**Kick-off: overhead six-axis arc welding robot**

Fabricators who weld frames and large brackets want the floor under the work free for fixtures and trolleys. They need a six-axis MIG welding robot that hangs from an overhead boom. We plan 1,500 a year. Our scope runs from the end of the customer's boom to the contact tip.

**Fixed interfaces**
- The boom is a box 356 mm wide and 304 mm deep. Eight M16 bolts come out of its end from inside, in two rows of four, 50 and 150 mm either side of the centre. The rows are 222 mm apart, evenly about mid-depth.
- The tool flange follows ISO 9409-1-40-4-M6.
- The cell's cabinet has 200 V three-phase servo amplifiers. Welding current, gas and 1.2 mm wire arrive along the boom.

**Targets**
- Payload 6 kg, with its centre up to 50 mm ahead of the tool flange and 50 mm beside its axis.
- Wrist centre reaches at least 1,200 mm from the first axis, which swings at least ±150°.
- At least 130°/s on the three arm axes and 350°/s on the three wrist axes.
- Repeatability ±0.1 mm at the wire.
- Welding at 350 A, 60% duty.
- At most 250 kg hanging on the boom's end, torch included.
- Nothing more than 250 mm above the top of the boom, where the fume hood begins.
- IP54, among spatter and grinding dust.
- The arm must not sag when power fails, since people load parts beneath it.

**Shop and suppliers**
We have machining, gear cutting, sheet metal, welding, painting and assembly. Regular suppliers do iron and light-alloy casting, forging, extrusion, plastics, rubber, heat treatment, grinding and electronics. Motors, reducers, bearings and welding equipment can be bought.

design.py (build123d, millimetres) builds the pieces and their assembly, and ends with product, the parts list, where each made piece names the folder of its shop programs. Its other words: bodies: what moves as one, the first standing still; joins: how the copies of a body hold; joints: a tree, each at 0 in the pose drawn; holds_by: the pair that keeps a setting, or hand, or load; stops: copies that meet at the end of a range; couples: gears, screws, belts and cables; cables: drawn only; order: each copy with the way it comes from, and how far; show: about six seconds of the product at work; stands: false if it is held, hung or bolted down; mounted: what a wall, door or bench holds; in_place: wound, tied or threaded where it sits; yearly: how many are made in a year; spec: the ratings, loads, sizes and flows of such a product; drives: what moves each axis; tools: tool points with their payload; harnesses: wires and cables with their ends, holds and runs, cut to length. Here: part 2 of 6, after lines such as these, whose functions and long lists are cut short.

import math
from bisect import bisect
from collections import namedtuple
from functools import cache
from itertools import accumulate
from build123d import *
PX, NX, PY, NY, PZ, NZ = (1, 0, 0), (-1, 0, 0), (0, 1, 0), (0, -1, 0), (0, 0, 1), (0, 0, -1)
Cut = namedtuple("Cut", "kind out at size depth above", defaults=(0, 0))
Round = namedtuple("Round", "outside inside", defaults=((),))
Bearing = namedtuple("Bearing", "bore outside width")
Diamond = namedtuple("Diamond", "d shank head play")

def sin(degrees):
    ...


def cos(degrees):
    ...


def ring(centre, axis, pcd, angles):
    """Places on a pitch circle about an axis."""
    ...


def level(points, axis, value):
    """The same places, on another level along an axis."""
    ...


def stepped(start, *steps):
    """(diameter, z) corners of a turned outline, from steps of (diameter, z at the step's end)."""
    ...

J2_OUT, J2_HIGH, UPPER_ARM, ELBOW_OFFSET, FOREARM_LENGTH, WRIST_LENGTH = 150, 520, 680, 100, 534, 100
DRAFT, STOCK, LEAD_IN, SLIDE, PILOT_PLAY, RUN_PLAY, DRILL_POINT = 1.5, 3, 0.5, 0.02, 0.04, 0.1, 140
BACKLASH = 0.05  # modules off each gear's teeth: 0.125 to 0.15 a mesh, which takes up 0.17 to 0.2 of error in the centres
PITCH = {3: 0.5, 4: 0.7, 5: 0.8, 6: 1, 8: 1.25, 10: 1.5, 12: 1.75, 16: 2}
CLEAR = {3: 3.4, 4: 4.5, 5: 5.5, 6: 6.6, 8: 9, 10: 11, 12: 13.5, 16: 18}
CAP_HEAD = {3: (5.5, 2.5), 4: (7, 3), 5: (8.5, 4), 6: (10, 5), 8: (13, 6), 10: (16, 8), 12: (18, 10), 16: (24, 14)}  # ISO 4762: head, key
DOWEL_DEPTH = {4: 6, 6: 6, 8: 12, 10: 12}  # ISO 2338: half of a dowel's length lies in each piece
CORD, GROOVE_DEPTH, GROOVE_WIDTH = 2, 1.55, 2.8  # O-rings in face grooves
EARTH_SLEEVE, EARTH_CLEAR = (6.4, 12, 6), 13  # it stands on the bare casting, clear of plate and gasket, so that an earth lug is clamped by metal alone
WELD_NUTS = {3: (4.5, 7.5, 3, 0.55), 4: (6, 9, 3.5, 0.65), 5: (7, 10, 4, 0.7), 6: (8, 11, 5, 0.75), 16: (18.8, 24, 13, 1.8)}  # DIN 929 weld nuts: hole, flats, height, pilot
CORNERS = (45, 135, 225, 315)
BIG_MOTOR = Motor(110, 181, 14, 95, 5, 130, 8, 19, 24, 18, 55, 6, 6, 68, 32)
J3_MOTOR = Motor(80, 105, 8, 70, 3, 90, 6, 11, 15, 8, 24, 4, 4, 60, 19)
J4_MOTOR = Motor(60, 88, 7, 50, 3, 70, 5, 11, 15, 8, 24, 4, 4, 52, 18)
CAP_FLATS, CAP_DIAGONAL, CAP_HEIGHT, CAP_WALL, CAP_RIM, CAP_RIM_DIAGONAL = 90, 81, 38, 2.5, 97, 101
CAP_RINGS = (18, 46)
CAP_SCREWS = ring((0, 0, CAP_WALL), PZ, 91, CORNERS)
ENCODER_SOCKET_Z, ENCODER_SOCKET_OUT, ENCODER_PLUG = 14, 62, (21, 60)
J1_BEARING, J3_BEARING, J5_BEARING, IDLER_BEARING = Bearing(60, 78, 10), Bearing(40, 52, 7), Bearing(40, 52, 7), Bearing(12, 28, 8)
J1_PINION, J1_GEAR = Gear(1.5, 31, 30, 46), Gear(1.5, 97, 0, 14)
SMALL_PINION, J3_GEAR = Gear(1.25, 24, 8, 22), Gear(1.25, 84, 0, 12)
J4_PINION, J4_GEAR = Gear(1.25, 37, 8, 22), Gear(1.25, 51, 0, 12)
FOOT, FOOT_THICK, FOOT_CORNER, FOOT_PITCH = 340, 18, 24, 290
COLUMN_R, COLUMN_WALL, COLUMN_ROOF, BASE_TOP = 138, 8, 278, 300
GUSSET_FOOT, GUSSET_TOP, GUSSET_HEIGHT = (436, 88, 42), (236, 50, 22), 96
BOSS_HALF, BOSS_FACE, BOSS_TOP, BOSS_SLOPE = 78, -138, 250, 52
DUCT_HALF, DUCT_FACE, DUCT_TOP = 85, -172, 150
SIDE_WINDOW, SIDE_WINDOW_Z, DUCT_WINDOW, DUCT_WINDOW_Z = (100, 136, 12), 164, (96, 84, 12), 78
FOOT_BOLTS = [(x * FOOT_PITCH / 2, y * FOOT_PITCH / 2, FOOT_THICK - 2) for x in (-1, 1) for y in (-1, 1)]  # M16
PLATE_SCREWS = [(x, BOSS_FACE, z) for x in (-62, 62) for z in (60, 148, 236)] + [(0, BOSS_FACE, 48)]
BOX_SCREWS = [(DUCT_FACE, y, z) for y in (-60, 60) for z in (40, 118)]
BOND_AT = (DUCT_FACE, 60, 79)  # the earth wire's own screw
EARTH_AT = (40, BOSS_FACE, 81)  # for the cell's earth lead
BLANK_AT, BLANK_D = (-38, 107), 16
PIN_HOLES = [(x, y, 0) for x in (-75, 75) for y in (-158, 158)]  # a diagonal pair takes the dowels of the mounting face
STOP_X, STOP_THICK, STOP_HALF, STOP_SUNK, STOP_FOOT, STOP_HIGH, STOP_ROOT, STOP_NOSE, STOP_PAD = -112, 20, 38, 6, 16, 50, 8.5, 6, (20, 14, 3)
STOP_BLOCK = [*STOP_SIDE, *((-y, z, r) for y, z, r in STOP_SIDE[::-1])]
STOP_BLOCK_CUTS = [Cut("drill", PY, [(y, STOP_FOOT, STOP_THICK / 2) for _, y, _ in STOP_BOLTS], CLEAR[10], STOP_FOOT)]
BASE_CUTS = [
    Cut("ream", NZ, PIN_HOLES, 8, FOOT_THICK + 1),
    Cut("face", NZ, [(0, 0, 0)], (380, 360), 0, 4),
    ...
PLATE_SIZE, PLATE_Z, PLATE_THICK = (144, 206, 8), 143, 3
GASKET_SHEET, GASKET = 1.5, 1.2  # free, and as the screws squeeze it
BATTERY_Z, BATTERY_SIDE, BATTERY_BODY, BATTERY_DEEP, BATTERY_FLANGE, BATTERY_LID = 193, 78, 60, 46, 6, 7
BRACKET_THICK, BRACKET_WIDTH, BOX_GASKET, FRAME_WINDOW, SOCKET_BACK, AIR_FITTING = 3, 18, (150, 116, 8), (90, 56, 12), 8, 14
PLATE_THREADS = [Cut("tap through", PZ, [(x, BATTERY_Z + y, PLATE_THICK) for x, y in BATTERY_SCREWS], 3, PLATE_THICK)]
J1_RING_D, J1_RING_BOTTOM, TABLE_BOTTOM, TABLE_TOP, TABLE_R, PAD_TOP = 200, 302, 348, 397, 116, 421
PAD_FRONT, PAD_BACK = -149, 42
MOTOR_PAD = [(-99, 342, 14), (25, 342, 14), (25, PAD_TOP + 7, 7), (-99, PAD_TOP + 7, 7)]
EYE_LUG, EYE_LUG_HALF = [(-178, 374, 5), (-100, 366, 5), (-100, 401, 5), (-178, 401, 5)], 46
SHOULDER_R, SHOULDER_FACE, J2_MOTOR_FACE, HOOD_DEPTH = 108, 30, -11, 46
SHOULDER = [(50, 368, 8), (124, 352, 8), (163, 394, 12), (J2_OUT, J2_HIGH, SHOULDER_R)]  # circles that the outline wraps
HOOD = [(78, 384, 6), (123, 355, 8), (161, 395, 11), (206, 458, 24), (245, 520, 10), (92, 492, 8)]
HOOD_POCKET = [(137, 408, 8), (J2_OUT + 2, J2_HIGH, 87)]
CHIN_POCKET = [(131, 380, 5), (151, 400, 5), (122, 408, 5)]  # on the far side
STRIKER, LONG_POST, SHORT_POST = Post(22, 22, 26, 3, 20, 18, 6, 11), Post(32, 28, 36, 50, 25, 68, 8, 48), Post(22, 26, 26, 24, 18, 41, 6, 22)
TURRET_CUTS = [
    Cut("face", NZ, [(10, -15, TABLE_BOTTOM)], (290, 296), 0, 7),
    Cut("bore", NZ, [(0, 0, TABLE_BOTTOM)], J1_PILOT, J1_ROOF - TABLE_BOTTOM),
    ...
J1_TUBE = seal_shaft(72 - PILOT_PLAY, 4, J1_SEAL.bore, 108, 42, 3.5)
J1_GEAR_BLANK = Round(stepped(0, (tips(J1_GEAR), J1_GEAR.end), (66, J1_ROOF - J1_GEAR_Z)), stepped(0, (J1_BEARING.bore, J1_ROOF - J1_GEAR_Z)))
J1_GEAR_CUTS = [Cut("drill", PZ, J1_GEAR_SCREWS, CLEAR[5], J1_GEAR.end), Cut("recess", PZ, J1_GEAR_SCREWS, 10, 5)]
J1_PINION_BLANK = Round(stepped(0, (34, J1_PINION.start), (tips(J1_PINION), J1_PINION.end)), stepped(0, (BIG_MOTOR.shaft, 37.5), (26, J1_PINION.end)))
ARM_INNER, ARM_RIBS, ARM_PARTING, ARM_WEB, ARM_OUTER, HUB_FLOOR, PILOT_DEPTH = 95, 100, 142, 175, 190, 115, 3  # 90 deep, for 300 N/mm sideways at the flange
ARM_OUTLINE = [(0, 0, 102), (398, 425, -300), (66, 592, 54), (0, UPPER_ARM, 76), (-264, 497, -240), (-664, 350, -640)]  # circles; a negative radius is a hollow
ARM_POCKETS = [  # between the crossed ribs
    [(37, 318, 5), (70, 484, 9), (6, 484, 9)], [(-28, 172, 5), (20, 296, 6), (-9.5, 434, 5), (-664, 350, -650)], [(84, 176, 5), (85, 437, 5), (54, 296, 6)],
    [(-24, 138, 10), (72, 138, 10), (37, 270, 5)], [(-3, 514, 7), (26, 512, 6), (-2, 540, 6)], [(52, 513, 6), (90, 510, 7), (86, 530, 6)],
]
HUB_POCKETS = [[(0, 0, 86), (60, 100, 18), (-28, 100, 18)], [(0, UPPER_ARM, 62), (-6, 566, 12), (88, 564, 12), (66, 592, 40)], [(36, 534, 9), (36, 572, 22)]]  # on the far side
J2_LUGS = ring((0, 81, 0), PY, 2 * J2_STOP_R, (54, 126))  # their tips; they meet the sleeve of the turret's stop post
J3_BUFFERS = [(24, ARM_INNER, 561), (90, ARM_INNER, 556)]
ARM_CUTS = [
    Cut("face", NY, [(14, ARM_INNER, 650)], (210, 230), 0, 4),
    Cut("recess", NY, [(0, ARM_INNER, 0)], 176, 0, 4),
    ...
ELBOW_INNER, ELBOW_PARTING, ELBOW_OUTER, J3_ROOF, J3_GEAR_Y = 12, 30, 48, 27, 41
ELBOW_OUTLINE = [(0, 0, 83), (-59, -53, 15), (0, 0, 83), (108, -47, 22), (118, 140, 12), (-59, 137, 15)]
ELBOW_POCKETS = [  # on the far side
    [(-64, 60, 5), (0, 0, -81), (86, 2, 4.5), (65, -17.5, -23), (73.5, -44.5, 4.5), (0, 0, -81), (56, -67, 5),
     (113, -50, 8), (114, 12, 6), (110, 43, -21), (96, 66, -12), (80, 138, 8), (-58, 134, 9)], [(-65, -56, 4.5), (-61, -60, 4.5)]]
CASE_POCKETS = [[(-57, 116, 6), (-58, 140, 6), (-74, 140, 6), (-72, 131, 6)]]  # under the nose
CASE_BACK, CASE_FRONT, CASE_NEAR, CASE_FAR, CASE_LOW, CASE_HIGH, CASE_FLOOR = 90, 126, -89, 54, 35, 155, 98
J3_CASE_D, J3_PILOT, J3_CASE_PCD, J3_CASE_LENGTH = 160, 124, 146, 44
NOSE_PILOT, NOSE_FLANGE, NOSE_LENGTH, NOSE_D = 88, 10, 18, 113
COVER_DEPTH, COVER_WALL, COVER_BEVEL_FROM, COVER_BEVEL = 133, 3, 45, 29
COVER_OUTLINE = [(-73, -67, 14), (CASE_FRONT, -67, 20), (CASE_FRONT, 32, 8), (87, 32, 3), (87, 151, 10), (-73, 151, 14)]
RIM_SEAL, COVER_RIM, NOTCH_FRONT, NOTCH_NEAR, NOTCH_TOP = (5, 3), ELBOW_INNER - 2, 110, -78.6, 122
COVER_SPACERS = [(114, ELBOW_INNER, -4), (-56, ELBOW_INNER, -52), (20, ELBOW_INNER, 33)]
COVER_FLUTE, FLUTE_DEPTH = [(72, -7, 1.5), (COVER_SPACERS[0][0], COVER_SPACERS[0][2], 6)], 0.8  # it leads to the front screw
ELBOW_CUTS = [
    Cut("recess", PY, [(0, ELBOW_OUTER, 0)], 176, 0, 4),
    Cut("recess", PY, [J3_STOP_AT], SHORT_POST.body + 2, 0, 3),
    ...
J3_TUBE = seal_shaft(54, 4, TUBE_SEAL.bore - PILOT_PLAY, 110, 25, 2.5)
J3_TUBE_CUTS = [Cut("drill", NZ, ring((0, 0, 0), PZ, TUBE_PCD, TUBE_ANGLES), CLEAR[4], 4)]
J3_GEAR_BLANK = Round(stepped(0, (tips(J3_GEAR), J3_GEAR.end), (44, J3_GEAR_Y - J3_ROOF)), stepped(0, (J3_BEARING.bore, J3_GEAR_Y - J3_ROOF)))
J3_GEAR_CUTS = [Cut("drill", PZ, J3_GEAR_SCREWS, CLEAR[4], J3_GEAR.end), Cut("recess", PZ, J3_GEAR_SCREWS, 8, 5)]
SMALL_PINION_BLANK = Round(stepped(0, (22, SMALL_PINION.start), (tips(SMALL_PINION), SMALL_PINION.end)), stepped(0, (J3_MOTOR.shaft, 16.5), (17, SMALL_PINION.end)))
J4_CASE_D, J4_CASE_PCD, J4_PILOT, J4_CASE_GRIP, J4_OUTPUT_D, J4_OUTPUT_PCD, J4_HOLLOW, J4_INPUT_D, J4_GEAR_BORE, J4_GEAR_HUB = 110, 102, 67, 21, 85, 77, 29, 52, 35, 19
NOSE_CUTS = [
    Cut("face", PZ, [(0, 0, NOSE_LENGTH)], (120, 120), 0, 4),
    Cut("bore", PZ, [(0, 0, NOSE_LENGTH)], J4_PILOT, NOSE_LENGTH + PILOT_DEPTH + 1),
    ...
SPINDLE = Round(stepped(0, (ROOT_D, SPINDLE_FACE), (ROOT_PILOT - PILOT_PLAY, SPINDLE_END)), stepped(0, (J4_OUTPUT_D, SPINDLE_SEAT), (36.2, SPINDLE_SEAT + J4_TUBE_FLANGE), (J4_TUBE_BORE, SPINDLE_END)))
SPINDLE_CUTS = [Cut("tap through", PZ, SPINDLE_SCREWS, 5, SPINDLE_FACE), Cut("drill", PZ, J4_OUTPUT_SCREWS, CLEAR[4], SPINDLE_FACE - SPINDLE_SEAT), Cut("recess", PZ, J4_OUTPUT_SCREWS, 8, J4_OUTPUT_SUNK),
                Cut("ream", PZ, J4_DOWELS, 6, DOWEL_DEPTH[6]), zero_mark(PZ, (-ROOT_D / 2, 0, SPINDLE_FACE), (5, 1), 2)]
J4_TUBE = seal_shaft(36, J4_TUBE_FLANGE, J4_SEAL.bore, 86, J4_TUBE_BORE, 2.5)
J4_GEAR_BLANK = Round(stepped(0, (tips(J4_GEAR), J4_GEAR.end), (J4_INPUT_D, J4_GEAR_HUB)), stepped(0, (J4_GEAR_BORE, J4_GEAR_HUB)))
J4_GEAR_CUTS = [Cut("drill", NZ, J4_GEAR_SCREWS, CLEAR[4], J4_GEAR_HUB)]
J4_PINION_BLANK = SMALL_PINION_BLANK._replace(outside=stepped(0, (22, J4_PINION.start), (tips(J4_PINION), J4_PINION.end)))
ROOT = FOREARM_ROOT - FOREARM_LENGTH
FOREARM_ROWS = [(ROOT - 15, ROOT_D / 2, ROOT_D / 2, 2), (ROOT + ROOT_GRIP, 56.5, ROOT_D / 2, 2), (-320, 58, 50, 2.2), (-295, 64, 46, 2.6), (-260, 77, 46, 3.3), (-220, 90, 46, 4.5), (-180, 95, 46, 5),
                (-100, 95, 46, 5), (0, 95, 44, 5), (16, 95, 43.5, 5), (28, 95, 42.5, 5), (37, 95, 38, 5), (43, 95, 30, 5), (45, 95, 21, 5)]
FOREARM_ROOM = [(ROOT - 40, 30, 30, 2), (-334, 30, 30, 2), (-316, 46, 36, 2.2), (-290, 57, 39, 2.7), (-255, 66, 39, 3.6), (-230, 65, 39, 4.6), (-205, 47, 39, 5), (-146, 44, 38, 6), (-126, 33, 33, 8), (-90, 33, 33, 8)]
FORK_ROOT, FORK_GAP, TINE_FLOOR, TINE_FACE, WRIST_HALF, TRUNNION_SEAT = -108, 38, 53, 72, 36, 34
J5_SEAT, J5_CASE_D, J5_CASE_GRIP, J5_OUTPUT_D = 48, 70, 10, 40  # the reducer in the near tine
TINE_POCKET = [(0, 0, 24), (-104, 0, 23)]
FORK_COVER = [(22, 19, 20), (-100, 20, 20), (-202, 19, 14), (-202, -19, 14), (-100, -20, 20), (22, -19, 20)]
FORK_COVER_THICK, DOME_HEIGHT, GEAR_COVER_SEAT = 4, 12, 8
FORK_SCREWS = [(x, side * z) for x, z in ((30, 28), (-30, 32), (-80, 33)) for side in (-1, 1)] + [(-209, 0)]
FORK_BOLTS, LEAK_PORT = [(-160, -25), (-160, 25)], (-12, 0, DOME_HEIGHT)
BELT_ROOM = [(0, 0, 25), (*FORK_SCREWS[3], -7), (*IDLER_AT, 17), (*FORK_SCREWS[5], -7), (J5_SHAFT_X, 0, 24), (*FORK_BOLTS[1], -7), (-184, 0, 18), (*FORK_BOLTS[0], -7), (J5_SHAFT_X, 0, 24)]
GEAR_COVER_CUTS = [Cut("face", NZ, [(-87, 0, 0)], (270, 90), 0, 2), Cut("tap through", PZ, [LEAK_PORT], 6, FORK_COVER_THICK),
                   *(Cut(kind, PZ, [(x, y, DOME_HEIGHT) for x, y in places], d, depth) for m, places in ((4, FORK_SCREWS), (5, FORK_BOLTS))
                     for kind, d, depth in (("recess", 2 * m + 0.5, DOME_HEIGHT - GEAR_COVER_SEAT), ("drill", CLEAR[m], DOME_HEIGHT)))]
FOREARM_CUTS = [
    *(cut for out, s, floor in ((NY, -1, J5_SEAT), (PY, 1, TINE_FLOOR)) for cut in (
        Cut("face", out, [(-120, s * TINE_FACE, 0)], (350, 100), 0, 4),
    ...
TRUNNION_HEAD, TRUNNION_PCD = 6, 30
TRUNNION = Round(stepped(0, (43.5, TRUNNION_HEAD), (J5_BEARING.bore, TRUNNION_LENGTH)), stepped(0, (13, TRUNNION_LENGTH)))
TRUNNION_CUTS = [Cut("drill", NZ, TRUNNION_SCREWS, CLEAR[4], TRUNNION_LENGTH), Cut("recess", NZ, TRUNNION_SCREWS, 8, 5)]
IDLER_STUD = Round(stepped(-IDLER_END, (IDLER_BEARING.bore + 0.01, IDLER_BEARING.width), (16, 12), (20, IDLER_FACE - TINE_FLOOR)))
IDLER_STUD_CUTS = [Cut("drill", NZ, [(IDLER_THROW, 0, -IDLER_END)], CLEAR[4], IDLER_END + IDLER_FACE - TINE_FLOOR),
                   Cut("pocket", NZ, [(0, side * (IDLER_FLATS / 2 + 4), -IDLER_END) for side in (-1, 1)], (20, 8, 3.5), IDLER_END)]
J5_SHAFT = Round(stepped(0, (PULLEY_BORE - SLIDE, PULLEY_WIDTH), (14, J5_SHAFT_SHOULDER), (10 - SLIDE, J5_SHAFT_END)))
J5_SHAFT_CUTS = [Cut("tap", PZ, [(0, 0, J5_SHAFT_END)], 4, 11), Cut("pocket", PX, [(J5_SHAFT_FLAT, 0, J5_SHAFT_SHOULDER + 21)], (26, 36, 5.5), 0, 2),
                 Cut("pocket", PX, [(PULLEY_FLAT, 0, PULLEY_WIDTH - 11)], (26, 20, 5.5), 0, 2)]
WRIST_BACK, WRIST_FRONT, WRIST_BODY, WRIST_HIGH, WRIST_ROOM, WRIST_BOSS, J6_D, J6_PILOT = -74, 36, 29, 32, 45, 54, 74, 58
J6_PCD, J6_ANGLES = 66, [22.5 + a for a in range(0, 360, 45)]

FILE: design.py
J6_SCREWS = ring((WRIST_FRONT, 0, 0), PX, J6_PCD, J6_ANGLES)
WRIST_LID = (2 * WRIST_BODY - 3, 2 * WRIST_HIGH - 1, 5)
WRIST_LID_SCREWS = [(WRIST_BACK, y, z) for y in (-12, 12) for z in (-27, 27)]
J5_OUTPUT_GRIP = 5.5
J5_OUTPUT_SCREWS, J5_DOWELS = (ring((0, -TRUNNION_SEAT, 0), PY, 26, angles) for angles in (range(0, 360, 90), (45, 225)))
J5_DIAMOND = Diamond(6, 6.5, 3.5, PILOT_PLAY)  # pressed into the bare housing, and relieved toward the pilot's centre; the heads pass between the tines
BUSH_D, BUSH_LENGTH, BUSH_SEAT = 10, 5, 24.5
WRIST_CUTS = [
    Cut("face", NX, [(WRIST_BACK, 0, 0)], (70, 70), 0, 3),
    Cut("tap", NX, WRIST_LID_SCREWS, 3, 7),
    Cut("face", PX, [(WRIST_FRONT, 0, 0)], (80, 80), 0, 4),
    Cut("bore", PX, [(WRIST_FRONT, 0, 0)], J6_PILOT, 4),
    Cut("tap", PX, J6_SCREWS, 4, 11.5),
    *(cut for out, s, pilot in ((NY, -1, J5_OUTPUT_D), (PY, 1, J5_BEARING.bore)) for cut in (
        Cut("face", out, [(5, s * WRIST_HALF, 0)], (76, 66), 0, 3),
        Cut("bore", out, [(0, s * WRIST_HALF, 0)], pilot + PILOT_PLAY, WRIST_HALF - TRUNNION_SEAT))),
    Cut("drill", NY, J5_OUTPUT_SCREWS, CLEAR[5], J5_OUTPUT_GRIP + 1),
    Cut("ream", NY, J5_DOWELS, J5_DIAMOND.d, J5_DIAMOND.shank),
    Cut("recess", PY, level(J5_OUTPUT_SCREWS, PY, TRUNNION_SEAT), 9.5, 2 * TRUNNION_SEAT - J5_OUTPUT_GRIP),  # the screws go in through the far wall, and the trunnion shuts their holes
    Cut("tap through", PY, ring((0, TRUNNION_SEAT, 0), PY, TRUNNION_PCD, CORNERS), 4, 12),
    Cut("recess", PY, [(0, TRUNNION_SEAT, 0)], BUSH_D, TRUNNION_SEAT - BUSH_SEAT),
    Cut("drill", PY, [(0, BUSH_SEAT, 0)], 8, 3),
]
J6_FLANGE, J6_CASE_END, J6_OUTPUT_END, J6_OUTPUT_D = 10, 30, 42, 46
FLANGE_LENGTH = WRIST_LENGTH - WRIST_FRONT - J6_OUTPUT_END
TOOL_FLANGE = Round(stepped(-3, (20 - PILOT_PLAY, 0), (50, FLANGE_LENGTH)), stepped(-3, (12, FLANGE_LENGTH - 6), (25, FLANGE_LENGTH)))  # ISO 9409-1-40-4-M6
TOOL_PCD, DOWEL_D = 40, 6
FLANGE_SCREWS = ring((0, 0, FLANGE_LENGTH), PZ, 36, (75, 105, 165, 195, 255, 285))
FLANGE_CUTS = [Cut("tap", PZ, ring((0, 0, FLANGE_LENGTH), PZ, TOOL_PCD, CORNERS), 6, 11), Cut("ream", PZ, [(TOOL_PCD / 2, 0, FLANGE_LENGTH)], DOWEL_D, 7),
               Cut("drill", PZ, FLANGE_SCREWS, CLEAR[4], FLANGE_LENGTH), Cut("recess", PZ, FLANGE_SCREWS, 7.5, 9)]

# ---- Torch
INSULATOR_THICK, MOUNT_PCD, MOUNT_FLANGE, MOUNT_LENGTH, TORCH_TILT, TORCH_OFFSET = 16, 52, 5, 36, 20, 105
TORCH_SEAT = Pos(0, 0, MOUNT_LENGTH) * Rot(0, -TORCH_TILT, 0)
INSULATOR = Round(stepped(-4, (24.9, 0), (63, INSULATOR_THICK)))
INSULATOR_SCREWS = ring((0, 0, INSULATOR_THICK), PZ, TOOL_PCD, CORNERS)
MOUNT_SCREWS = ring((0, 0, INSULATOR_THICK), PZ, MOUNT_PCD, (15, 105, 195, 285))
INSULATOR_CUTS = [Cut("drill", PZ, INSULATOR_SCREWS, CLEAR[6], INSULATOR_THICK), Cut("recess", PZ, INSULATOR_SCREWS, 12.5, 10), Cut("tap", PZ, MOUNT_SCREWS, 5, 10),
                  Cut("drill", NZ, [(TOOL_PCD / 2, 0, 0)], 6.1, 5.5)]
HOLDER_THICK, HOLDER_HALF, HOLDER_HEAD, HOLDER_SLIT, TORCH_D = 16, 18, 24, 3, 32
HOLDER = [(-20, -HOLDER_HALF, 8), (68, -HOLDER_HALF, 12), (80, -HOLDER_HEAD, 8), (136, -HOLDER_HEAD, 4), (136, HOLDER_HEAD, 4), (80, HOLDER_HEAD, 8), (68, HOLDER_HALF, 12), (-20, HOLDER_HALF, 8)]
HOLDER_SCREWS = [(0, y, HOLDER_THICK) for y in (-9, 9)]
BLOCK_SCREWS = [(x, 0, 0) for x in (49, 63)]
CLAMP_SCREW = (128, -HOLDER_HEAD, HOLDER_THICK / 2)
HOLDER_DOWELS, TORCH_PIN = [(x, 0, 0) for x in (-13, 13)], (-21, 0, 0)  # with the neck's key they bring the wire back to its taught point
TORCH_DOWELS = [*HOLDER_DOWELS, (TORCH_OFFSET + TORCH_PIN[0], 0, 0)]
TORCH_DIAMOND = Diamond(4, DOWEL_DEPTH[4], DOWEL_DEPTH[4], SLIDE)  # the second pin in the mount, relieved toward the first
HOLDER_CUTS = [Cut("bore", PZ, [(TORCH_OFFSET, 0, HOLDER_THICK)], TORCH_D, HOLDER_THICK + 1), Cut("drill", PZ, HOLDER_SCREWS, CLEAR[6], HOLDER_THICK), Cut("recess", PZ, HOLDER_SCREWS, 11, 7),
               Cut("drill", PZ, level(BLOCK_SCREWS, PZ, HOLDER_THICK), CLEAR[5], HOLDER_THICK), Cut("ream", NZ, TORCH_DOWELS, 4, DOWEL_DEPTH[4]),
               Cut("drill", NY, [CLAMP_SCREW], CLEAR[6], HOLDER_HEAD), Cut("tap through", PY, level([CLAMP_SCREW], PY, HOLDER_HEAD), 6, HOLDER_HEAD),
               Cut("slit", PZ, [(TORCH_OFFSET + 24, 0, HOLDER_THICK)], (24, HOLDER_SLIT), HOLDER_THICK)]
BLOCK = [(42, HOLDER_THICK, 2), (72, HOLDER_THICK, 2), (72, 40, 3), (56, 44, 7), (56, 76, 3), (42, 76, 2)]
BLOCK_HALF = 16
SENSOR_SCREWS = [(56, y, 62) for y in (-8, 8)]
BLOCK_CUTS = [Cut("tap", NZ, level(BLOCK_SCREWS, PZ, HOLDER_THICK), 5, 11), Cut("drill", PX, SENSOR_SCREWS, CLEAR[5], 14)]
SENSOR_SIZE, SENSOR_AT = (56, 40, 74), (14, 0, 18)
TORCH_BACK, TORCH_FRONT = -84, 18
TORCH_SOCKETS = [((-TORCH_D / 2 - 3, 0, -58), NX), ((0, TORCH_D / 2 + 7, -24), PY)]  # M8, on the control cores of the torch cable: breakaway switch, seam sensor
NECK_D, NECK_IN, NECK_RUN, NECK_RADIUS, NECK_BEND, NECK_END, NOZZLE_FROM = 16, 20, 86, 150, 22, 25, 9
NECK_LINING, NECK_CORE, NECK_BORE, NECK_KEY, NECK_PLUG, LINER_D = 14, 12, 6, 4, 10, 3.5  # jacket, insulation and conductor lie inside each other
JACKET_END, CORE_END, TIP_COLLAR, TIP_SEAT, HOLDER_STUD, NOZZLE_THREAD = 19, 31, 36, 51, 8, 18  # from the start of the neck's collar
TIP_HOLDER = Round(stepped(CORE_END - HOLDER_STUD, (8, CORE_END), (NECK_CORE, TIP_COLLAR), (13.5, TIP_COLLAR + 2), (11, TIP_SEAT)), stepped(CORE_END - HOLDER_STUD, (5, TIP_SEAT)))
GAS_HOLES = [Cut("drill", PX, [(5.5, 0, TIP_COLLAR + 4.5)], 2.5, 11)]
TIP_THREAD, TIP_LENGTH, TIP_STUD = Cut("tap through", PZ, [(0, 0, TIP_SEAT)], 6, 8), 21, 7
NOZZLE_BUSH = Round(stepped(JACKET_END, (16.5, TIP_COLLAR)), stepped(JACKET_END, (NECK_CORE + RUN_PLAY, TIP_COLLAR)))
NOZZLE_GRIP = JACKET_END - NOZZLE_FROM
NOZZLE = Round(((23, 0), (23, 36), (16, 62)), ((NOZZLE_THREAD, 0), (NOZZLE_THREAD, 36), (13, 55), (13, 62)))
NECK_BENT = Pos(-NECK_RADIUS, 0, NECK_RUN) * Rot(0, -NECK_BEND, 0) * Pos(NECK_RADIUS, 0, 0)
NECK_TIP = NECK_BENT * Pos(0, 0, NECK_END)

# ---- Nose of the boom, jib and feeder; the rest of the boom and its column belong to the cell
BOOM_TIP, BOOM_SEAM, BOOM_HALF, BOOM_PAD, BOOM_PLATE, BOOM_END = 186, -222, 170, 22, 8, 12  # plate thicknesses
PAD_PROUD = 4  # the pad stands clear of the other plates and their welds; it is faced, tapped and reamed after welding and stress relief
BOOM_CHIN, BOOM_DEEP, BOOM_SLOPE, FLANGE_HALF, FLANGE_LIP = 70, 304, 38, 184, 8
LUG_X, LUG_HEAD, LUG_STRAP, LUG_EYE, LUG_PITCH = BOOM_SEAM + BOOM_END / 2, (76, 34), 24, 14, 42  # a lifting lug, whose strap is screwed down the seam
LUG_SCREWS = [(LUG_X, -35 - k * LUG_PITCH) for k in range(7)]
LUG_CUTS = [Cut("drill", PZ, [(x, z, BOOM_PLATE) for x, z in LUG_SCREWS], CLEAR[6], BOOM_PLATE)]
LUG_THREADS = [Cut("tap", out, [(out[0] * FLANGE_HALF, z + BOOM_DEEP / 2, BOOM_END / 2) for _, z in LUG_SCREWS], 6, 10) for out in (NX, PX)]
BOOM_KNEE = BOOM_TIP - (BOOM_DEEP - BOOM_CHIN) * cos(BOOM_SLOPE) / sin(BOOM_SLOPE)
POST_SIDE, POST_TOP, JIB_SIDE, TUBE_WALL = 50, -402, 40, 3
# The jib swings on a pin on the J1 axis, and the torch cable draws it after the arm. Heights from the top of the post
PIVOT_D, PIVOT_CAP, PIVOT_WASHER, HUB_D, HUB_LENGTH, ARM_COPE = 25, 12, (8.4, 35, 3), 38, 66, 9
JIB_BUSH, BUSH_COLLAR = Bearing(PIVOT_D, 28, 21.5), (35, 1.5)  # ISO 3547 flanged dry bushes
HUB_FROM = PIVOT_CAP + BUSH_COLLAR[1]
PIVOT_TOP = HUB_FROM + HUB_LENGTH + BUSH_COLLAR[1] + 0.3
JIB_PIN, PIN_THREAD = Round(stepped(-6, (PIVOT_D - PILOT_PLAY, PIVOT_TOP))), Cut("tap", PZ, [(0, 0, PIVOT_TOP)], 8, 16)
JIB_HUB = Round(stepped(0, (HUB_D, HUB_LENGTH)), stepped(0, (JIB_BUSH.outside, HUB_LENGTH)))
JIB_COPE = Cut("recess", NY, [(0, -JIB_SIDE / 2, -ARM_COPE)], HUB_D, JIB_SIDE)
JIB_Z, JIB_SWING, JIB_REACH, JIB_DROP, JIB_END, JIB_GUSSET = -452, 25, 620, 325, 1130, 55
# A tab under the jib's arm meets the tail of the post's cap, and keeps the jib off the boom
JIB_TRAVEL, JIB_STOP, JIB_STOP_R = 135, (24, 28), 60
JIB_RANGE = [side * JIB_TRAVEL - JIB_SWING for side in (-1, 1)]
JIB_TAIL = [(BOOM_PLATE / 2 * sin(JIB_TRAVEL) - JIB_STOP_R * cos(JIB_TRAVEL), side * (JIB_STOP_R * sin(JIB_TRAVEL) + BOOM_PLATE / 2 * cos(JIB_TRAVEL))) for side in (-1, 1)]
FEEDER_ALONG, FEEDER_Y, FEEDER_SIZE = 95, -55, (170, 150, 160)
FEEDER_FEET = [(x, y) for x in (-55, 55) for y in (-88, 88)]
FEEDER_OUTLET, FEEDER_SPOUT, BALANCER_AT, BALANCER_DROP = 100, 30, 735, 110
STRAP_PLAY = 0.3  # for the paint on the jib's rail; the balancer's screw draws its strap up against the rail's underside
FEEDER_HEADS, FEEDER_CAP = [(-37, 125), (30, 150), (34, 92), (43, 55), (13, 45)], (34, 126, 14)
TORCH_CABLE_D, BOOT_D, BOOT_LENGTH, BOOT_REACH, BOOT_WAY = 28, 36, 30, 32, (74, 70, 158)
BOOT_SPOUTS = {"control": (-1, -0.5, -0.2), "gas": (0.1, -0.3, -1)}
BALANCER_THREAD = [Cut("tap through", NZ, [(0, 0, -JIB_SIDE / 2 - 12)], 8, 12)]
JIB_ARM, JIB_RAIL = JIB_REACH - ARM_COPE - JIB_SIDE / 2, JIB_END - JIB_REACH - JIB_SIDE / 2
BOOM_RISE = sin(BOOM_SLOPE) / cos(BOOM_SLOPE)
POST_LENGTH, POST_MITRE = -BOOM_CHIN - BOOM_TIP * BOOM_RISE - POST_TOP, (BOOM_RISE * cos(JIB_SWING), -BOOM_RISE * sin(JIB_SWING))
FEEDER_SEAT = Plane((BOOM_TIP - FEEDER_ALONG * cos(BOOM_SLOPE), FEEDER_Y, -BOOM_CHIN - FEEDER_ALONG * sin(BOOM_SLOPE)), (cos(BOOM_SLOPE), 0, sin(BOOM_SLOPE)), (sin(BOOM_SLOPE), 0, -cos(BOOM_SLOPE)))
PAD_DOWELS = PIN_HOLES[::3]
PAD_CUTS = [Cut("tap through", PZ, level(FOOT_BOLTS, PZ, 0), 16, BOOM_PAD), Cut("ream", PZ, PAD_DOWELS, 8, DOWEL_DEPTH[8])]
FLANGE_NUTS = [Cut("nut", PZ, [(x, side * (BOOM_DEEP / 2 - 41), BOOM_END) for x in (-150, -50, 50, 150) for side in (-1, 1)], 16, BOOM_END)]  # the cell's bolts come from inside its boom
RAIL_STOP = Cut("drill", PY, [(0, JIB_SIDE / 2, JIB_RAIL - 12)], CLEAR[8], JIB_SIDE)
SLING_PIN = Cut("drill", NY, [(0, -JIB_SIDE / 2, JIB_DROP + JIB_SIDE - 12)], CLEAR[8], JIB_SIDE)
DECK_THREADS = [Cut("tap through", tuple(FEEDER_SEAT.z_dir), [tuple(FEEDER_SEAT.from_local_coords((x, y, 0))) for x, y in FEEDER_FEET], 8, BOOM_PLATE)]


# ---------------------------------------------------------------- Modelling aids
UP = (Align.CENTER, Align.CENTER, Align.MIN)


def seat(at, out, x=None):
    """A place on a face: its Z points out of the face."""
    return Plane(origin=at, x_dir=x or (PY if out[0] else PX), z_dir=out).location


def seats(points, out, lift=0):
    return [seat(p, out) * Pos(0, 0, lift) for p in points]


def wrapped(circles):
    """The outline that runs anticlockwise round circles (x, y, r), on their tangents; a negative radius is a hollow."""
    lines = []
    for (x0, y0, r0), (x1, y1, r1) in zip(circles, [*circles[1:], circles[0]]):
        a = math.atan2(y1 - y0, x1 - x0) - math.acos((r0 - r1) / math.hypot(x1 - x0, y1 - y0))
        n = Vector(math.cos(a), math.sin(a))
        lines.append((Vector(x0, y0) + n * r0, Vector(x1, y1) + n * r1))
    edges = []
    for (a, b), (c, _) in zip(lines, [*lines[1:], lines[0]]):
        edges.append(Edge.make_line(a, b))
        if (c - b).length > 1e-6:
            edges.append(Edge.make_tangent_arc(b, (b - a).normalized(), c))
    face = Face(Wire(edges))
    return face if face.normal_at().Z > 0 else -face


def rounded(corners, inset=0):
    """A polygon of anticlockwise corners (x, y, radius), or the outline that lies inset inside it."""
    points, circles = [Vector(x, y) for x, y, _ in corners], []
    for k, (_, _, r) in enumerate(corners):
        a, b = (points[k - 1] - points[k]).normalized(), (points[(k + 1) % len(points)] - points[k]).normalized()
        centre = points[k] + (a + b) * (r / abs(a.cross(b).Z))
        circles.append((centre.X, centre.Y, math.copysign(r, b.cross(a).Z) - inset))
    return wrapped(circles)


def oblong(x0, x1, y0, y1, r=0):
    return rounded([(x0, y0, r), (x1, y0, r), (x1, y1, r), (x0, y1, r)])


def disc(x, y, r):
    return Face(Wire.make_circle(r, Plane((x, y, 0))))


def octagon(flats, diagonal, r=2):
    a, b = flats / 2, diagonal / math.sqrt(2) - flats / 2
    return rounded([(x, y, r) for x, y in ((a, -b), (a, b), (b, a), (-b, a), (-a, b), (-a, -b), (-b, -a), (b, -a))])


def prism(outline, axis, start, end, taper=0, edge=0):
    """An outline drawn across an axis (y, z for X; x, z for Y; x, y for Z), extruded from start to end with draft, its far edge rounded."""
    out = tuple(abs(a) * math.copysign(1, end - start) for a in axis)
    with BuildPart() as solid:
        extrude(outline.rotate(Axis.X, 180) if out in (NX, PY, NZ) else outline, abs(end - start), dir=PZ)
        if taper:
            draft([f for f in solid.faces() if abs(f.normal_at().Z) < 0.5], Plane.XY, taper)
        if edge:
            fillet(solid.faces().sort_by(Axis.Z)[-1].edges(), edge)
    return seat(tuple(abs(a) * start for a in axis), out) * solid.part


def rod(d, z0, z1, bore=0):
    solid = Solid.make_cylinder(d / 2, z1 - z0, Plane.XY.offset(z0))
    return solid - rod(bore, z0, z1) if bore else solid


def spun(corners):
    """A solid of revolution about Z from (diameter, z) corners."""
    return Solid.revolve(Face(Wire.make_polygon([(d / 2, 0, z) for d, z in corners])), 360, Axis.Z)


def drill_tip(d):
    return d / 2 / math.tan(math.radians(DRILL_POINT / 2))


def cutter(cut):
    """The room that one machined feature takes, below and above its face."""
    kind, out, _, d, depth, above = cut
    if kind in ("face", "pocket", "slit"):
        return prism(oblong(-d[0] / 2, d[0] / 2, -d[1] / 2, d[1] / 2, *d[2:]), PZ, -depth, above)
    if kind == "tick":
        x, y = ((side - min(d)) / 2 for side in d)
        return prism(wrapped([(-x, -y, min(d) / 2), (x, y, min(d) / 2)]), PZ, -depth, above)
    if kind == "slot":
        width, length, along = d
        x, y, _ = Plane(seat((0, 0, 0), out)).to_local_coords(Vector(along) * (length - width) / 2)
        return prism(wrapped([(-x, -y, width / 2), (x, y, width / 2)]), PZ, -depth, above)
    if kind == "spigot":
        return spun([(d[0], 0), (d[1], 0), (d[1], above), (d[0] - 2 * LEAD_IN, above), (d[0], above - LEAD_IN)])
    if kind == "bore":
        return spun([(0, 0), (0, -depth), (d, -depth), (d, -LEAD_IN), (d + 2 * LEAD_IN, 0)])
    if kind == "blind":
        return spun([(0, 0), (0, -depth - drill_tip(d)), (d, -depth), (d, 0)])
    if kind in ("tap", "ream"):
        core, run_out = (d - PITCH[d], 3 * PITCH[d]) if kind == "tap" else (d - 0.2, 1)
        return spun([(0, 0), (0, -depth - run_out - drill_tip(core)), (core, -depth - run_out), (core, -depth), (d, -depth), (d, 0)])
    return rod(WELD_NUTS[d][0] if kind == "nut" else d, -depth, above)


def machine(cuts):
    """Takes machined features out of the part that is being built."""
    tools = [(cut, cutter(cut)) for cut in cuts]
    add([at * tool for cut, tool in tools for at in seats(cut.at, cut.out)], mode=Mode.SUBTRACT)


def holes(out, at, d, depth):
    machine([Cut("drill", out, at, d, depth)])


def broken(line, side, size=LEAD_IN):
    """A turned outline with a chamfer on each proud corner; side is 1 outside and -1 inside."""
    line = [(line[0][0] - side * 9, line[0][1]), *line, (line[-1][0] - side * 9, line[-1][1])]
    out = []
    for (d0, z0), (d, z), (d1, z1) in zip(line, line[1:], line[2:]):
        if z0 == z and side * (d - d0) > 3 * size and d1 == d:
            out += [(d - side * 2 * size, z), (d, z + size)]
        elif z1 == z and side * (d - d1) > 3 * size and d0 == d:
            out += [(d, z - size), (d - side * 2 * size, z)]
        else:
            out.append((d, z))
    return out


def turn(shape, chamfer_size=LEAD_IN):
    """Revolves a turned blank into the part that is being built."""
    outside = broken(shape.outside, 1, chamfer_size)
    inside = broken(shape.inside, -1, chamfer_size) if shape.inside else [(0, outside[0][1]), (0, outside[-1][1])]
    with BuildSketch(Plane.XZ) as half:
        Polygon(*[(d / 2, z) for d, z in outside + inside[::-1]], align=None)
    revolve(half.sketch, Axis.Z)


def cut_teeth(gear):
    """Involute teeth of 20 degrees, one of them on +X."""
    pitch_r = gear.module * gear.teeth / 2
    base_r, root_r, tip_r = pitch_r * cos(20), pitch_r - 1.25 * gear.module, pitch_r + 1.1 * gear.module
    involute = lambda r: math.sqrt(max((r / base_r) ** 2 - 1, 0)) - math.acos(min(base_r / r, 1))
    half = lambda r: (math.pi / 2 - BACKLASH) * gear.module / (2 * pitch_r) + involute(pitch_r) - involute(r)
    edges, step = [], 2 * math.pi / gear.teeth
    for k in range(gear.teeth):
        point = lambda r, side, n=k: Vector(r * math.cos(n * step + side * half(r)), r * math.sin(n * step + side * half(r)))
        edges += [Edge.make_three_point_arc(point(root_r, -1), point(pitch_r, -1), point(tip_r, -1)), Edge.make_line(point(tip_r, -1), point(tip_r, 1)),
                  Edge.make_three_point_arc(point(tip_r, 1), point(pitch_r, 1), point(root_r, 1)), Edge.make_line(point(root_r, 1), point(root_r, -1, k + 1))]
    gaps = Face(Wire.make_circle(tip_r + 2), [Wire(edges)])
    extrude(Pos(0, 0, gear.start) * gaps, gear.end - gear.start, dir=PZ, mode=Mode.SUBTRACT)


def keyway_top(motor):
    """DIN 6885: from the axis to the bottom of the hub's keyway."""
    return motor.shaft / 2 + {3: 1.4, 4: 1.8, 6: 2.8}[motor.key]


def cut_keyway(motor, z0, z1):
    add(prism(oblong(0, keyway_top(motor), -motor.key / 2, motor.key / 2), PZ, z0, z1), mode=Mode.SUBTRACT)


def cut_groove(bore, z, way):
    """A face groove for an O-ring, going from z along way."""
    add(rod(bore + CORD + GROOVE_WIDTH, *sorted((z, z + way * GROOVE_DEPTH)), bore + CORD - GROOVE_WIDTH), mode=Mode.SUBTRACT)


def folded(path, thick):
    """The section of a sheet that lies left of a path, bent at each corner with an inner radius of one thickness."""
    points = [Vector(p) for p in path]
    ways = [(b - a).normalized() for a, b in zip(points, points[1:])]
    outer, inner = [], []
    for p, a, b in zip(points, [ways[0], *ways], [*ways, ways[-1]]):
        bend = a.cross(b).Z
        q = p + Vector(-a.Y - b.Y, a.X + b.X) * (thick / (1 + a.dot(b)))
        radii = (0, 0) if abs(bend) < 1e-6 else (2 * thick, thick) if bend > 0 else (thick, 2 * thick)
        outer.append((p.X, p.Y, radii[0]))
        inner.append((q.X, q.Y, radii[1]))
    return rounded(outer + inner[::-1])


def section_at(x, half_width, half_height, fullness):
    """A rounded section across X, whose top and bottom lean in from the parting at y = 0 by the draft."""
    lean, edges = math.tan(math.radians(DRAFT)) * half_width, []
    for side in (1, -1):
        turns = [k * math.pi / 400 for k in range(401)]
        rise = [abs(math.sin(t)) ** (2 / fullness) if 0 < k < 400 else 0 for k, t in enumerate(turns)]
        fine = [Vector(x, side * half_width * r, (half_height - lean * r) * math.copysign(abs(math.cos(t)) ** (2 / fullness), math.cos(t))) for t, r in zip(turns, rise)]
        run = [0, *accumulate((b - a).length for a, b in zip(fine, fine[1:]))]
        spots = [(bisect(run, s := run[-1] * k / 16) - 1, s) for k in range(1, 16)]
        points = [fine[0], *(fine[i] + (fine[i + 1] - fine[i]) * ((s - run[i]) / (run[i + 1] - run[i])) for i, s in spots), fine[-1]]
        ways = [Vector(0, way * side * half_width, -lean).normalized() * (run[-1] / 16) for way in (1, -1)]
        edges.append(Edge.make_spline(points, ways, parameters=list(range(17)), scale=False))
    return Wire(edges)

def flowing(rows, count=40):
    """A smooth solid along X, lofted through evenly spaced sections that follow the rows without overshoot."""
    steps = [math.hypot(b[0] - a[0], 2 * max(abs(b[1] - a[1]), abs(b[2] - a[2]))) for a, b in zip(rows, rows[1:])]
    rates = [[(v - u) / h for u, v in zip(a, b)] for a, b, h in zip(rows, rows[1:], steps)]
    slopes = [rates[0], *([2 * p * q / (p + q) if p * q > 0 else 0 for p, q in zip(a, b)] for a, b in zip(rates, rates[1:])), rates[-1]]
    sections = []
    for i in range(count):
        s, k = i * sum(steps) / (count - 1), 0
        while k < len(steps) - 1 and s > steps[k]:
            s, k = s - steps[k], k + 1
        t, h = s / steps[k], steps[k]
        sections.append(section_at(*((1 + 2 * t) * (1 - t) ** 2 * a + t * (1 - t) ** 2 * h * p + t * t * (3 - 2 * t) * b + t * t * (t - 1) * h * q
                                     for a, b, p, q in zip(rows[k], rows[k + 1], slopes[k], slopes[k + 1]))))
    return Solid.make_loft(sections)


# ---------------------------------------------------------------- Castings
@cache
def base_pattern():
    with BuildPart() as base:
        add(prism(oblong(-FOOT / 2, FOOT / 2, -FOOT / 2, FOOT / 2, FOOT_CORNER), PZ, -STOCK, FOOT_THICK, DRAFT, 3))
        add(prism(disc(0, 0, COLUMN_R), PZ, -STOCK, BASE_TOP + STOCK, DRAFT, 5))
        for angle in (45, -45):  # gussets flare out to the four bolts
            with BuildSketch(Plane.XY.offset(FOOT_THICK - 1)):
                RectangleRounded(*GUSSET_FOOT, rotation=angle)
            with BuildSketch(Plane.XY.offset(GUSSET_HEIGHT)):
                RectangleRounded(*GUSSET_TOP, rotation=angle)
            loft()
        slope = Plane((0, BOSS_FACE - STOCK, BOSS_TOP), z_dir=(0, -sin(BOSS_SLOPE), cos(BOSS_SLOPE)))
        add(prism(oblong(-BOSS_HALF - 4, BOSS_HALF + 4, BOSS_FACE - 8, -60, 12), PZ, -STOCK, BASE_TOP - 4, 1.1).split(slope, Keep.BOTTOM))
        add(prism(oblong(DUCT_FACE - 6, -60, -DUCT_HALF, DUCT_HALF, 12), PZ, -STOCK, DUCT_TOP, 1.1, 6))
    return base.part


@cache
def base_room():
    with BuildPart() as room:
        add(prism(disc(0, 0, COLUMN_R - COLUMN_WALL), PZ, -STOCK, COLUMN_ROOF, DRAFT, 8))
        add(prism(oblong(-BOSS_HALF + 6, BOSS_HALF - 6, BOSS_FACE + 14, -60, 18), PZ, -STOCK, BOSS_TOP - 8, DRAFT, 6))
        add(prism(oblong(DUCT_FACE + 17, -60, -DUCT_HALF + 9, DUCT_HALF - 9, 14), PZ, -STOCK, DUCT_TOP - 9, DRAFT, 6))
    return room.part


def make_base():
    with BuildPart() as base:
        add(base_pattern())
        add(base_room(), mode=Mode.SUBTRACT)
        machine(BASE_CUTS)
    return base.part


@cache
def turret_pattern():
    with BuildPart() as turret:
        add(prism(oblong(-TABLE_R - 9, TABLE_R + 9, TABLE_BOTTOM - 5.5, TABLE_TOP), PY, 0, TABLE_R + 2, DRAFT))
        mirror(about=Plane.XZ)
        add(prism(disc(0, 0, TABLE_R), PZ, TABLE_BOTTOM - 9, TABLE_TOP + 0.5, 0, 11), mode=Mode.INTERSECT)
        for end in (PAD_FRONT, PAD_BACK):
            add(prism(rounded(MOTOR_PAD), PY, 0, end, DRAFT, 2.5))
        for end in (-EYE_LUG_HALF, EYE_LUG_HALF):
            add(prism(rounded(EYE_LUG), PY, 0, end, DRAFT, 3))
        for end in (J2_MOTOR_FACE - STOCK, SHOULDER_FACE + STOCK):
            add(prism(wrapped(SHOULDER), PY, 0, end, DRAFT, 4))
        add(prism(wrapped(HOOD), PY, 0, -HOOD_DEPTH, 2, 3))
        add(prism(wrapped(HOOD_POCKET), PY, -HOOD_DEPTH - 1, J2_MOTOR_FACE - STOCK, 3, 4), mode=Mode.SUBTRACT)
        add(prism(wrapped(CHIN_POCKET), PY, SHOULDER_FACE + STOCK + 1, 1, 2, 3), mode=Mode.SUBTRACT)
        add(prism(disc(J2_OUT, J2_HIGH, 58), PY, SHOULDER_FACE + STOCK, 10, 5, 5), mode=Mode.SUBTRACT)
        for start in (J2_MOTOR_FACE - STOCK, 11):
            add(prism(disc(J2_OUT, J2_HIGH, 43 + abs(start) * math.tan(math.radians(5))), PY, start, 0, 5), mode=Mode.SUBTRACT)
    return turret.part


def make_turret():
    with BuildPart() as turret:
        add(turret_pattern())
        machine(TURRET_CUTS)
    return turret.part


@cache
def arm_casting():
    with BuildPart() as arm:
        add(prism(wrapped(ARM_OUTLINE), PY, ARM_PARTING, ARM_RIBS, 2, 4))
        add(prism(wrapped(ARM_OUTLINE), PY, ARM_PARTING, ARM_OUTER + 2, 2, 10))
        for x, z, r in ((0, 0, 88), (0, UPPER_ARM, 68)):
            add(prism(disc(x, z, r), PY, ARM_RIBS + 1, ARM_INNER - STOCK, 10))
        for x, _, z in J3_BUFFERS:
            add(prism(disc(x, z, 15), PY, ARM_PARTING, ARM_INNER - STOCK, 3, 2))
        for x, tip, z in J2_LUGS:
            for end, edge in ((tip, 2), (ARM_PARTING + 9, 6)):
                add(prism(wrapped([(x, z, 14), (0.85 * x, 0.85 * z, 12)]), PY, ARM_PARTING, end, 2.5, edge))
        for pocket in ARM_POCKETS:
            add(prism(wrapped(pocket), PY, ARM_RIBS - 1, ARM_WEB, DRAFT, 2.4), mode=Mode.SUBTRACT)
        for pocket in HUB_POCKETS:
            add(prism(wrapped(pocket), PY, ARM_OUTER + 3, HUB_FLOOR + STOCK, 2, 4), mode=Mode.SUBTRACT)
    return arm.part


def make_upper_arm():
    with BuildPart() as arm:
        add(arm_casting())
        machine(ARM_CUTS)
    return arm.part


@cache
def elbow_casting():
    with BuildPart() as elbow:
        add(prism(wrapped(ELBOW_OUTLINE), PY, ELBOW_PARTING, ELBOW_INNER - STOCK, DRAFT))
        add(prism(wrapped(ELBOW_OUTLINE), PY, ELBOW_PARTING, ELBOW_OUTER + 2, DRAFT, 3))
        for end in (CASE_NEAR, CASE_FAR):
            add(prism(oblong(CASE_BACK - 5, CASE_FRONT + 5, CASE_LOW - 3, CASE_HIGH + 1, 9), PY, ELBOW_PARTING, end, 1.2, 3.5))
        for pocket in ELBOW_POCKETS:
            add(prism(wrapped(pocket), PY, CASE_FAR + 1, ELBOW_PARTING - 2, 2, 3), mode=Mode.SUBTRACT)
        add(prism(disc(0, 0, J3_PILOT / 2 - 1.5), PY, ELBOW_OUTER + 3, J3_ROOF + 1.5, 2, 3), mode=Mode.SUBTRACT)
    return elbow.part


def case_pockets():
    return [prism(wrapped(pocket), PX, CASE_FRONT + 8, CASE_FLOOR + STOCK, 2, 3) for pocket in CASE_POCKETS]


def make_elbow_housing():
    with BuildPart() as elbow:
        add(elbow_casting())
        add(case_pockets(), mode=Mode.SUBTRACT)
        machine(ELBOW_CUTS)
    return elbow.part


@cache
def nose_pattern():
    with BuildPart() as nose:
        add(prism(oblong(CASE_NEAR, CASE_FAR, CASE_LOW - ELBOW_OFFSET - 1, CASE_HIGH - ELBOW_OFFSET, 10), PZ, -PILOT_DEPTH - 2, NOSE_FLANGE, 2, 2))
        add(prism(disc(0, 0, NOSE_D / 2), PZ, -PILOT_DEPTH - 2, NOSE_LENGTH + 2, DRAFT, 2))
    return nose.part


def nose_room():
    return prism(disc(0, 0, J4_PILOT / 2 - 2), PZ, -PILOT_DEPTH - 2, NOSE_FLANGE - 4, 2, 3)


def make_nose():
    with BuildPart() as nose:
        add(nose_pattern())
        add(nose_room(), mode=Mode.SUBTRACT)
        machine(NOSE_CUTS)
    return nose.part


@cache
def forearm_pattern():
    with BuildPart() as forearm:
        add(flowing(FOREARM_ROWS))
        side, lean = TINE_FACE + STOCK, (TINE_FACE + STOCK) * sin(1)  # flat sides, and draft on both ends
        back, front = ROOT - STOCK, FOREARM_ROWS[-1][0] - 0.2
        add(prism(rounded([(back, 0, 0), (back + lean, -side, 0), (front - lean, -side, 0), (front, 0, 0), (front - lean, side, 0), (back + lean, side, 0)]), PZ, -60, 60), mode=Mode.INTERSECT)
        for side in (-1, 1):
            add(prism(wrapped(TINE_POCKET), PY, side * (TINE_FACE + 4), side * (TINE_FLOOR + 2), 3, 3), mode=Mode.SUBTRACT)
            add(prism(oblong(-199, -100, -15, 15, 11), PY, side * (TINE_FACE + 4), side * (TINE_FLOOR + 2.5), 3, 3), mode=Mode.SUBTRACT)
    return forearm.part


@cache
def forearm_room():
    """The cored hollow and the gap of the fork."""
    with BuildPart() as room:
        add(flowing(FOREARM_ROOM, 32))
        add(prism(oblong(FORK_ROOT + STOCK, 80, STOCK - FORK_GAP, FORK_GAP - STOCK, 10), PZ, -60, 60))
    return room.part


def make_forearm():
    with BuildPart() as forearm:
        add(forearm_pattern())
        add(forearm_room(), mode=Mode.SUBTRACT)
        machine(FOREARM_CUTS)
    return forearm.part


@cache
def wrist_pattern():
    with BuildPart() as wrist:
        for end in (-WRIST_HIGH, WRIST_HIGH):
            add(prism(oblong(WRIST_BACK - 2.5, WRIST_FRONT - 4, -WRIST_BODY, WRIST_BODY, 6), PZ, 0, end, DRAFT, 4))
        with Locations(seat((0, 0, 0), PX)):
            add(spun([(0, 9), (56, 9), (J6_D, 19), (J6_D, WRIST_FRONT + 1.5), (0, WRIST_FRONT + 3.5)]))
        for side in (-1, 1):
            with Locations(seat((0, 0, 0), (0, side, 0))):
                add(spun([(0, 20), (WRIST_BOSS, 20), (WRIST_BOSS - 5, WRIST_HALF + 1.7), (0, WRIST_HALF + 3)]))
    return wrist.part


def wrist_room():
    return prism(oblong(-WRIST_ROOM / 2, WRIST_ROOM / 2, -WRIST_ROOM / 2, WRIST_ROOM / 2, 8), PX, WRIST_BACK - 25, WRIST_FRONT + 25)


def make_wrist_housing():
    with BuildPart() as wrist:
        add(wrist_pattern())
        add(wrist_room(), mode=Mode.SUBTRACT)
        machine(WRIST_CUTS)
    return wrist.part


def gear_cover_pattern():
    return prism(wrapped(FORK_COVER), PZ, -1.5, DOME_HEIGHT, 3, 2)


def gear_cover_room():
    return prism(wrapped(BELT_ROOM), PZ, -1.5, DOME_HEIGHT - FORK_COVER_THICK, 3, 2)


def make_gear_cover():
    with BuildPart() as cover:
        add(gear_cover_pattern())
        add(gear_cover_room(), mode=Mode.SUBTRACT)
        machine(GEAR_COVER_CUTS)
    return cover.part


# ---------------------------------------------------------------- Mouldings
def cap_body(inset=0):
    return prism(octagon(CAP_FLATS - 2 * inset, CAP_DIAGONAL - 2 * inset, 12 - inset), PZ, 0, CAP_HEIGHT - inset, 2, 5 - inset)


def cap_openings():
    """The notch for the encoder's socket, and the screw holes."""
    notch = prism(wrapped([(-10.5, -1, 0), (10.5, -1, 0), (0, ENCODER_SOCKET_Z, 9.3)]), PX, 36, 56)
    return [notch, *(Pos(x, y) * rod(CLEAR[3], 0, CAP_WALL) for x, y, _ in CAP_SCREWS)]


@cache
def make_encoder_cap():
    with BuildPart() as cap:
        add(cap_body())
        add(prism(octagon(CAP_RIM, CAP_RIM_DIAGONAL, 10), PZ, 0, CAP_WALL, 2))
        add([spun([(d - 3, CAP_HEIGHT), (d + 3, CAP_HEIGHT), (d + 1.5, CAP_HEIGHT + 0.8), (d - 1.5, CAP_HEIGHT + 0.8)]) for d in CAP_RINGS])
        add(cap_body(CAP_WALL), mode=Mode.SUBTRACT)
        add(cap_openings(), mode=Mode.SUBTRACT)
    return cap.part


@cache
def elbow_cover_body(inset=0):
    crown = ELBOW_INNER - COVER_DEPTH
    bevel = Plane((0, crown, COVER_BEVEL_FROM), z_dir=(0, -cos(COVER_BEVEL), sin(COVER_BEVEL))).offset(-inset)
    with BuildPart() as body:
        add(prism(rounded(COVER_OUTLINE, inset), PY, COVER_RIM, crown + inset, 1))
        split(bisect_by=bevel, keep=Keep.BOTTOM)
        fillet({e for f in body.faces() if f.normal_at().Y < -0.5 for e in f.edges()}, 5 - inset)
    return body.part


def elbow_cover_notch():
    """Where the cover is open toward the J4 gear case."""
    steps = [prism(oblong(78, 140, 25, top, 4), PY, ELBOW_INNER + 1, end, 1) for top, end in ((105.2, NOTCH_NEAR), (NOTCH_TOP, -24))]  # for the motor, and the cable tube
    return steps[0] + steps[1] - prism(oblong(NOTCH_FRONT, 150, 0, 160), PY, ELBOW_INNER + 2, CASE_NEAR, -1)


def elbow_cover_flute():
    return prism(wrapped(COVER_FLUTE), PY, ELBOW_INNER - COVER_DEPTH, ELBOW_INNER - COVER_DEPTH + FLUTE_DEPTH, 20)


def make_elbow_cover():
    with BuildPart() as cover:
        add(elbow_cover_body())
        add(elbow_cover_body(COVER_WALL), mode=Mode.SUBTRACT)
        add([elbow_cover_notch(), elbow_cover_flute()], mode=Mode.SUBTRACT)
        holes(NY, level(COVER_SPACERS, PY, ELBOW_INNER - COVER_DEPTH), CLEAR[5], COVER_WALL)
    return cover.part


def dome(inset=0):
    return prism(wrapped([(0, 0, 26 - inset), (-184, 0, 18 - inset)]), PZ, 0, DOME_HEIGHT - inset, 6, 6 - inset)


def fork_cover_holes(thick):
    holes(PZ, [(x, y, thick) for x, y in FORK_SCREWS], CLEAR[4], thick)
    holes(PZ, [(x, y, thick) for x, y in FORK_BOLTS], CLEAR[5], thick)


def make_cable_cover():
    with BuildPart() as cover:
        add(prism(wrapped(FORK_COVER), PZ, 0, FORK_COVER_THICK, 3, 1))
        add(dome())
        add(dome(COVER_WALL), mode=Mode.SUBTRACT)
        fork_cover_holes(FORK_COVER_THICK)
    return cover.part


# ---------------------------------------------------------------- Turned pieces and gears
def make_j1_cable_tube():
    with BuildPart() as tube:
        turn(J1_TUBE)
    return tube.part


def make_j3_cable_tube():
    with BuildPart() as tube:
        turn(J3_TUBE)
        machine(J3_TUBE_CUTS)
    return tube.part


def make_j4_cable_tube():
    with BuildPart() as tube:
        turn(J4_TUBE)
    return tube.part


def make_j1_centre_gear():
    with BuildPart() as gear:
        turn(J1_GEAR_BLANK)
        machine(J1_GEAR_CUTS)
        cut_teeth(J1_GEAR)
    return gear.part


def make_j1_pinion():
    with BuildPart() as pinion:
        turn(J1_PINION_BLANK)
        cut_keyway(BIG_MOTOR, 0, J1_PINION.end)
        cut_teeth(J1_PINION)
    return pinion.part


def make_j3_centre_gear():
    with BuildPart() as gear:
        turn(J3_GEAR_BLANK)
        machine(J3_GEAR_CUTS)
        cut_teeth(J3_GEAR)
    return gear.part


def make_small_pinion():
    with BuildPart() as pinion:
        turn(SMALL_PINION_BLANK)
        cut_keyway(J3_MOTOR, 0, SMALL_PINION.end)
        cut_teeth(SMALL_PINION)
    return pinion.part


def make_j4_pinion():
    with BuildPart() as pinion:
        turn(J4_PINION_BLANK)
        cut_keyway(J4_MOTOR, 0, J4_PINION.end)
        cut_teeth(J4_PINION)
    return pinion.part


def make_j4_gear():
    with BuildPart() as gear:
        turn(J4_GEAR_BLANK)
        machine(J4_GEAR_CUTS)
        cut_teeth(J4_GEAR)
    return gear.part


def make_spindle():
    with BuildPart() as spindle:
        turn(SPINDLE)
        machine(SPINDLE_CUTS)
    return spindle.part


def make_j5_shaft():
    with BuildPart() as shaft:
        turn(J5_SHAFT)
        machine(J5_SHAFT_CUTS)
    return shaft.part


def make_idler_stud():
    with BuildPart() as stud:
        turn(IDLER_STUD)
        machine(IDLER_STUD_CUTS)
    return stud.part


def make_trunnion():
    with BuildPart() as trunnion:
        turn(TRUNNION)
        machine(TRUNNION_CUTS)
    return trunnion.part


def make_tool_flange():
    with BuildPart() as flange:
        turn(TOOL_FLANGE)
        machine(FLANGE_CUTS)
    return flange.part


def post_blank(post):
    """Its spigot takes the blow; the screw down its middle only keeps it in."""
    return Round(stepped(-post.sunk, (post.spigot - PILOT_PLAY, 0), (post.body, post.shoulder), (post.head, post.top)),
                 stepped(-post.sunk, (CLEAR[post.screw], post.screw_seat), (CAP_HEAD[post.screw][0] + 1, post.top)))


def make_striker():
    with BuildPart() as post:
        turn(post_blank(STRIKER))
    return post.part


def make_short_stop_post():
    with BuildPart() as post:
        turn(post_blank(SHORT_POST))
    return post.part


def make_long_stop_post():
    with BuildPart() as post:
        turn(post_blank(LONG_POST))
    return post.part


def make_stop_block():
    with BuildPart() as block:
        extrude(rounded(STOP_BLOCK), STOP_THICK)
        machine(STOP_BLOCK_CUTS)
    return block.part


# ---------------------------------------------------------------- Sheet pieces
def make_battery_plate():
    with BuildPart() as plate:
        with BuildSketch():
            with Locations((0, PLATE_Z)):
                RectangleRounded(*PLATE_SIZE)
            with Locations((0, BATTERY_Z)):
                RectangleRounded(BATTERY_BODY + 1, BATTERY_BODY + 1, 14, mode=Mode.SUBTRACT)
            with Locations(BLANK_AT):
                Circle(BLANK_D / 2, mode=Mode.SUBTRACT)
            with Locations(EARTH_AT[::2]):
                Circle(EARTH_CLEAR / 2, mode=Mode.SUBTRACT)
            with Locations(*[(x, z) for x, _, z in PLATE_SCREWS]):
                Circle(CLEAR[6] / 2, mode=Mode.SUBTRACT)
        extrude(amount=PLATE_THICK)
        machine(PLATE_THREADS)
    return plate.part


def make_plate_gasket():
    with BuildPart() as gasket:
        with BuildSketch():
            with Locations((0, PLATE_Z)):
                RectangleRounded(*PLATE_SIZE)
            with Locations((0, SIDE_WINDOW_Z)):
                RectangleRounded(*SIDE_WINDOW, mode=Mode.SUBTRACT)
            with Locations(EARTH_AT[::2]):
                Circle(EARTH_CLEAR / 2, mode=Mode.SUBTRACT)
            with Locations(*[(x, z) for x, _, z in PLATE_SCREWS]):
                Circle(CLEAR[6] / 2, mode=Mode.SUBTRACT)
        extrude(amount=GASKET_SHEET)
    return gasket.part


def make_box_gasket():
    with BuildPart() as gasket:
        with BuildSketch():
            with Locations((0, DUCT_WINDOW_Z)):
                RectangleRounded(*BOX_GASKET)
                RectangleRounded(*DUCT_WINDOW, mode=Mode.SUBTRACT)
            with Locations(BOND_AT[1:]):
                Circle(EARTH_CLEAR / 2, mode=Mode.SUBTRACT)
            with Locations(*[(y, z) for _, y, z in BOX_SCREWS]):
                Circle(CLEAR[6] / 2, mode=Mode.SUBTRACT)
        extrude(amount=GASKET_SHEET)
    return gasket.part
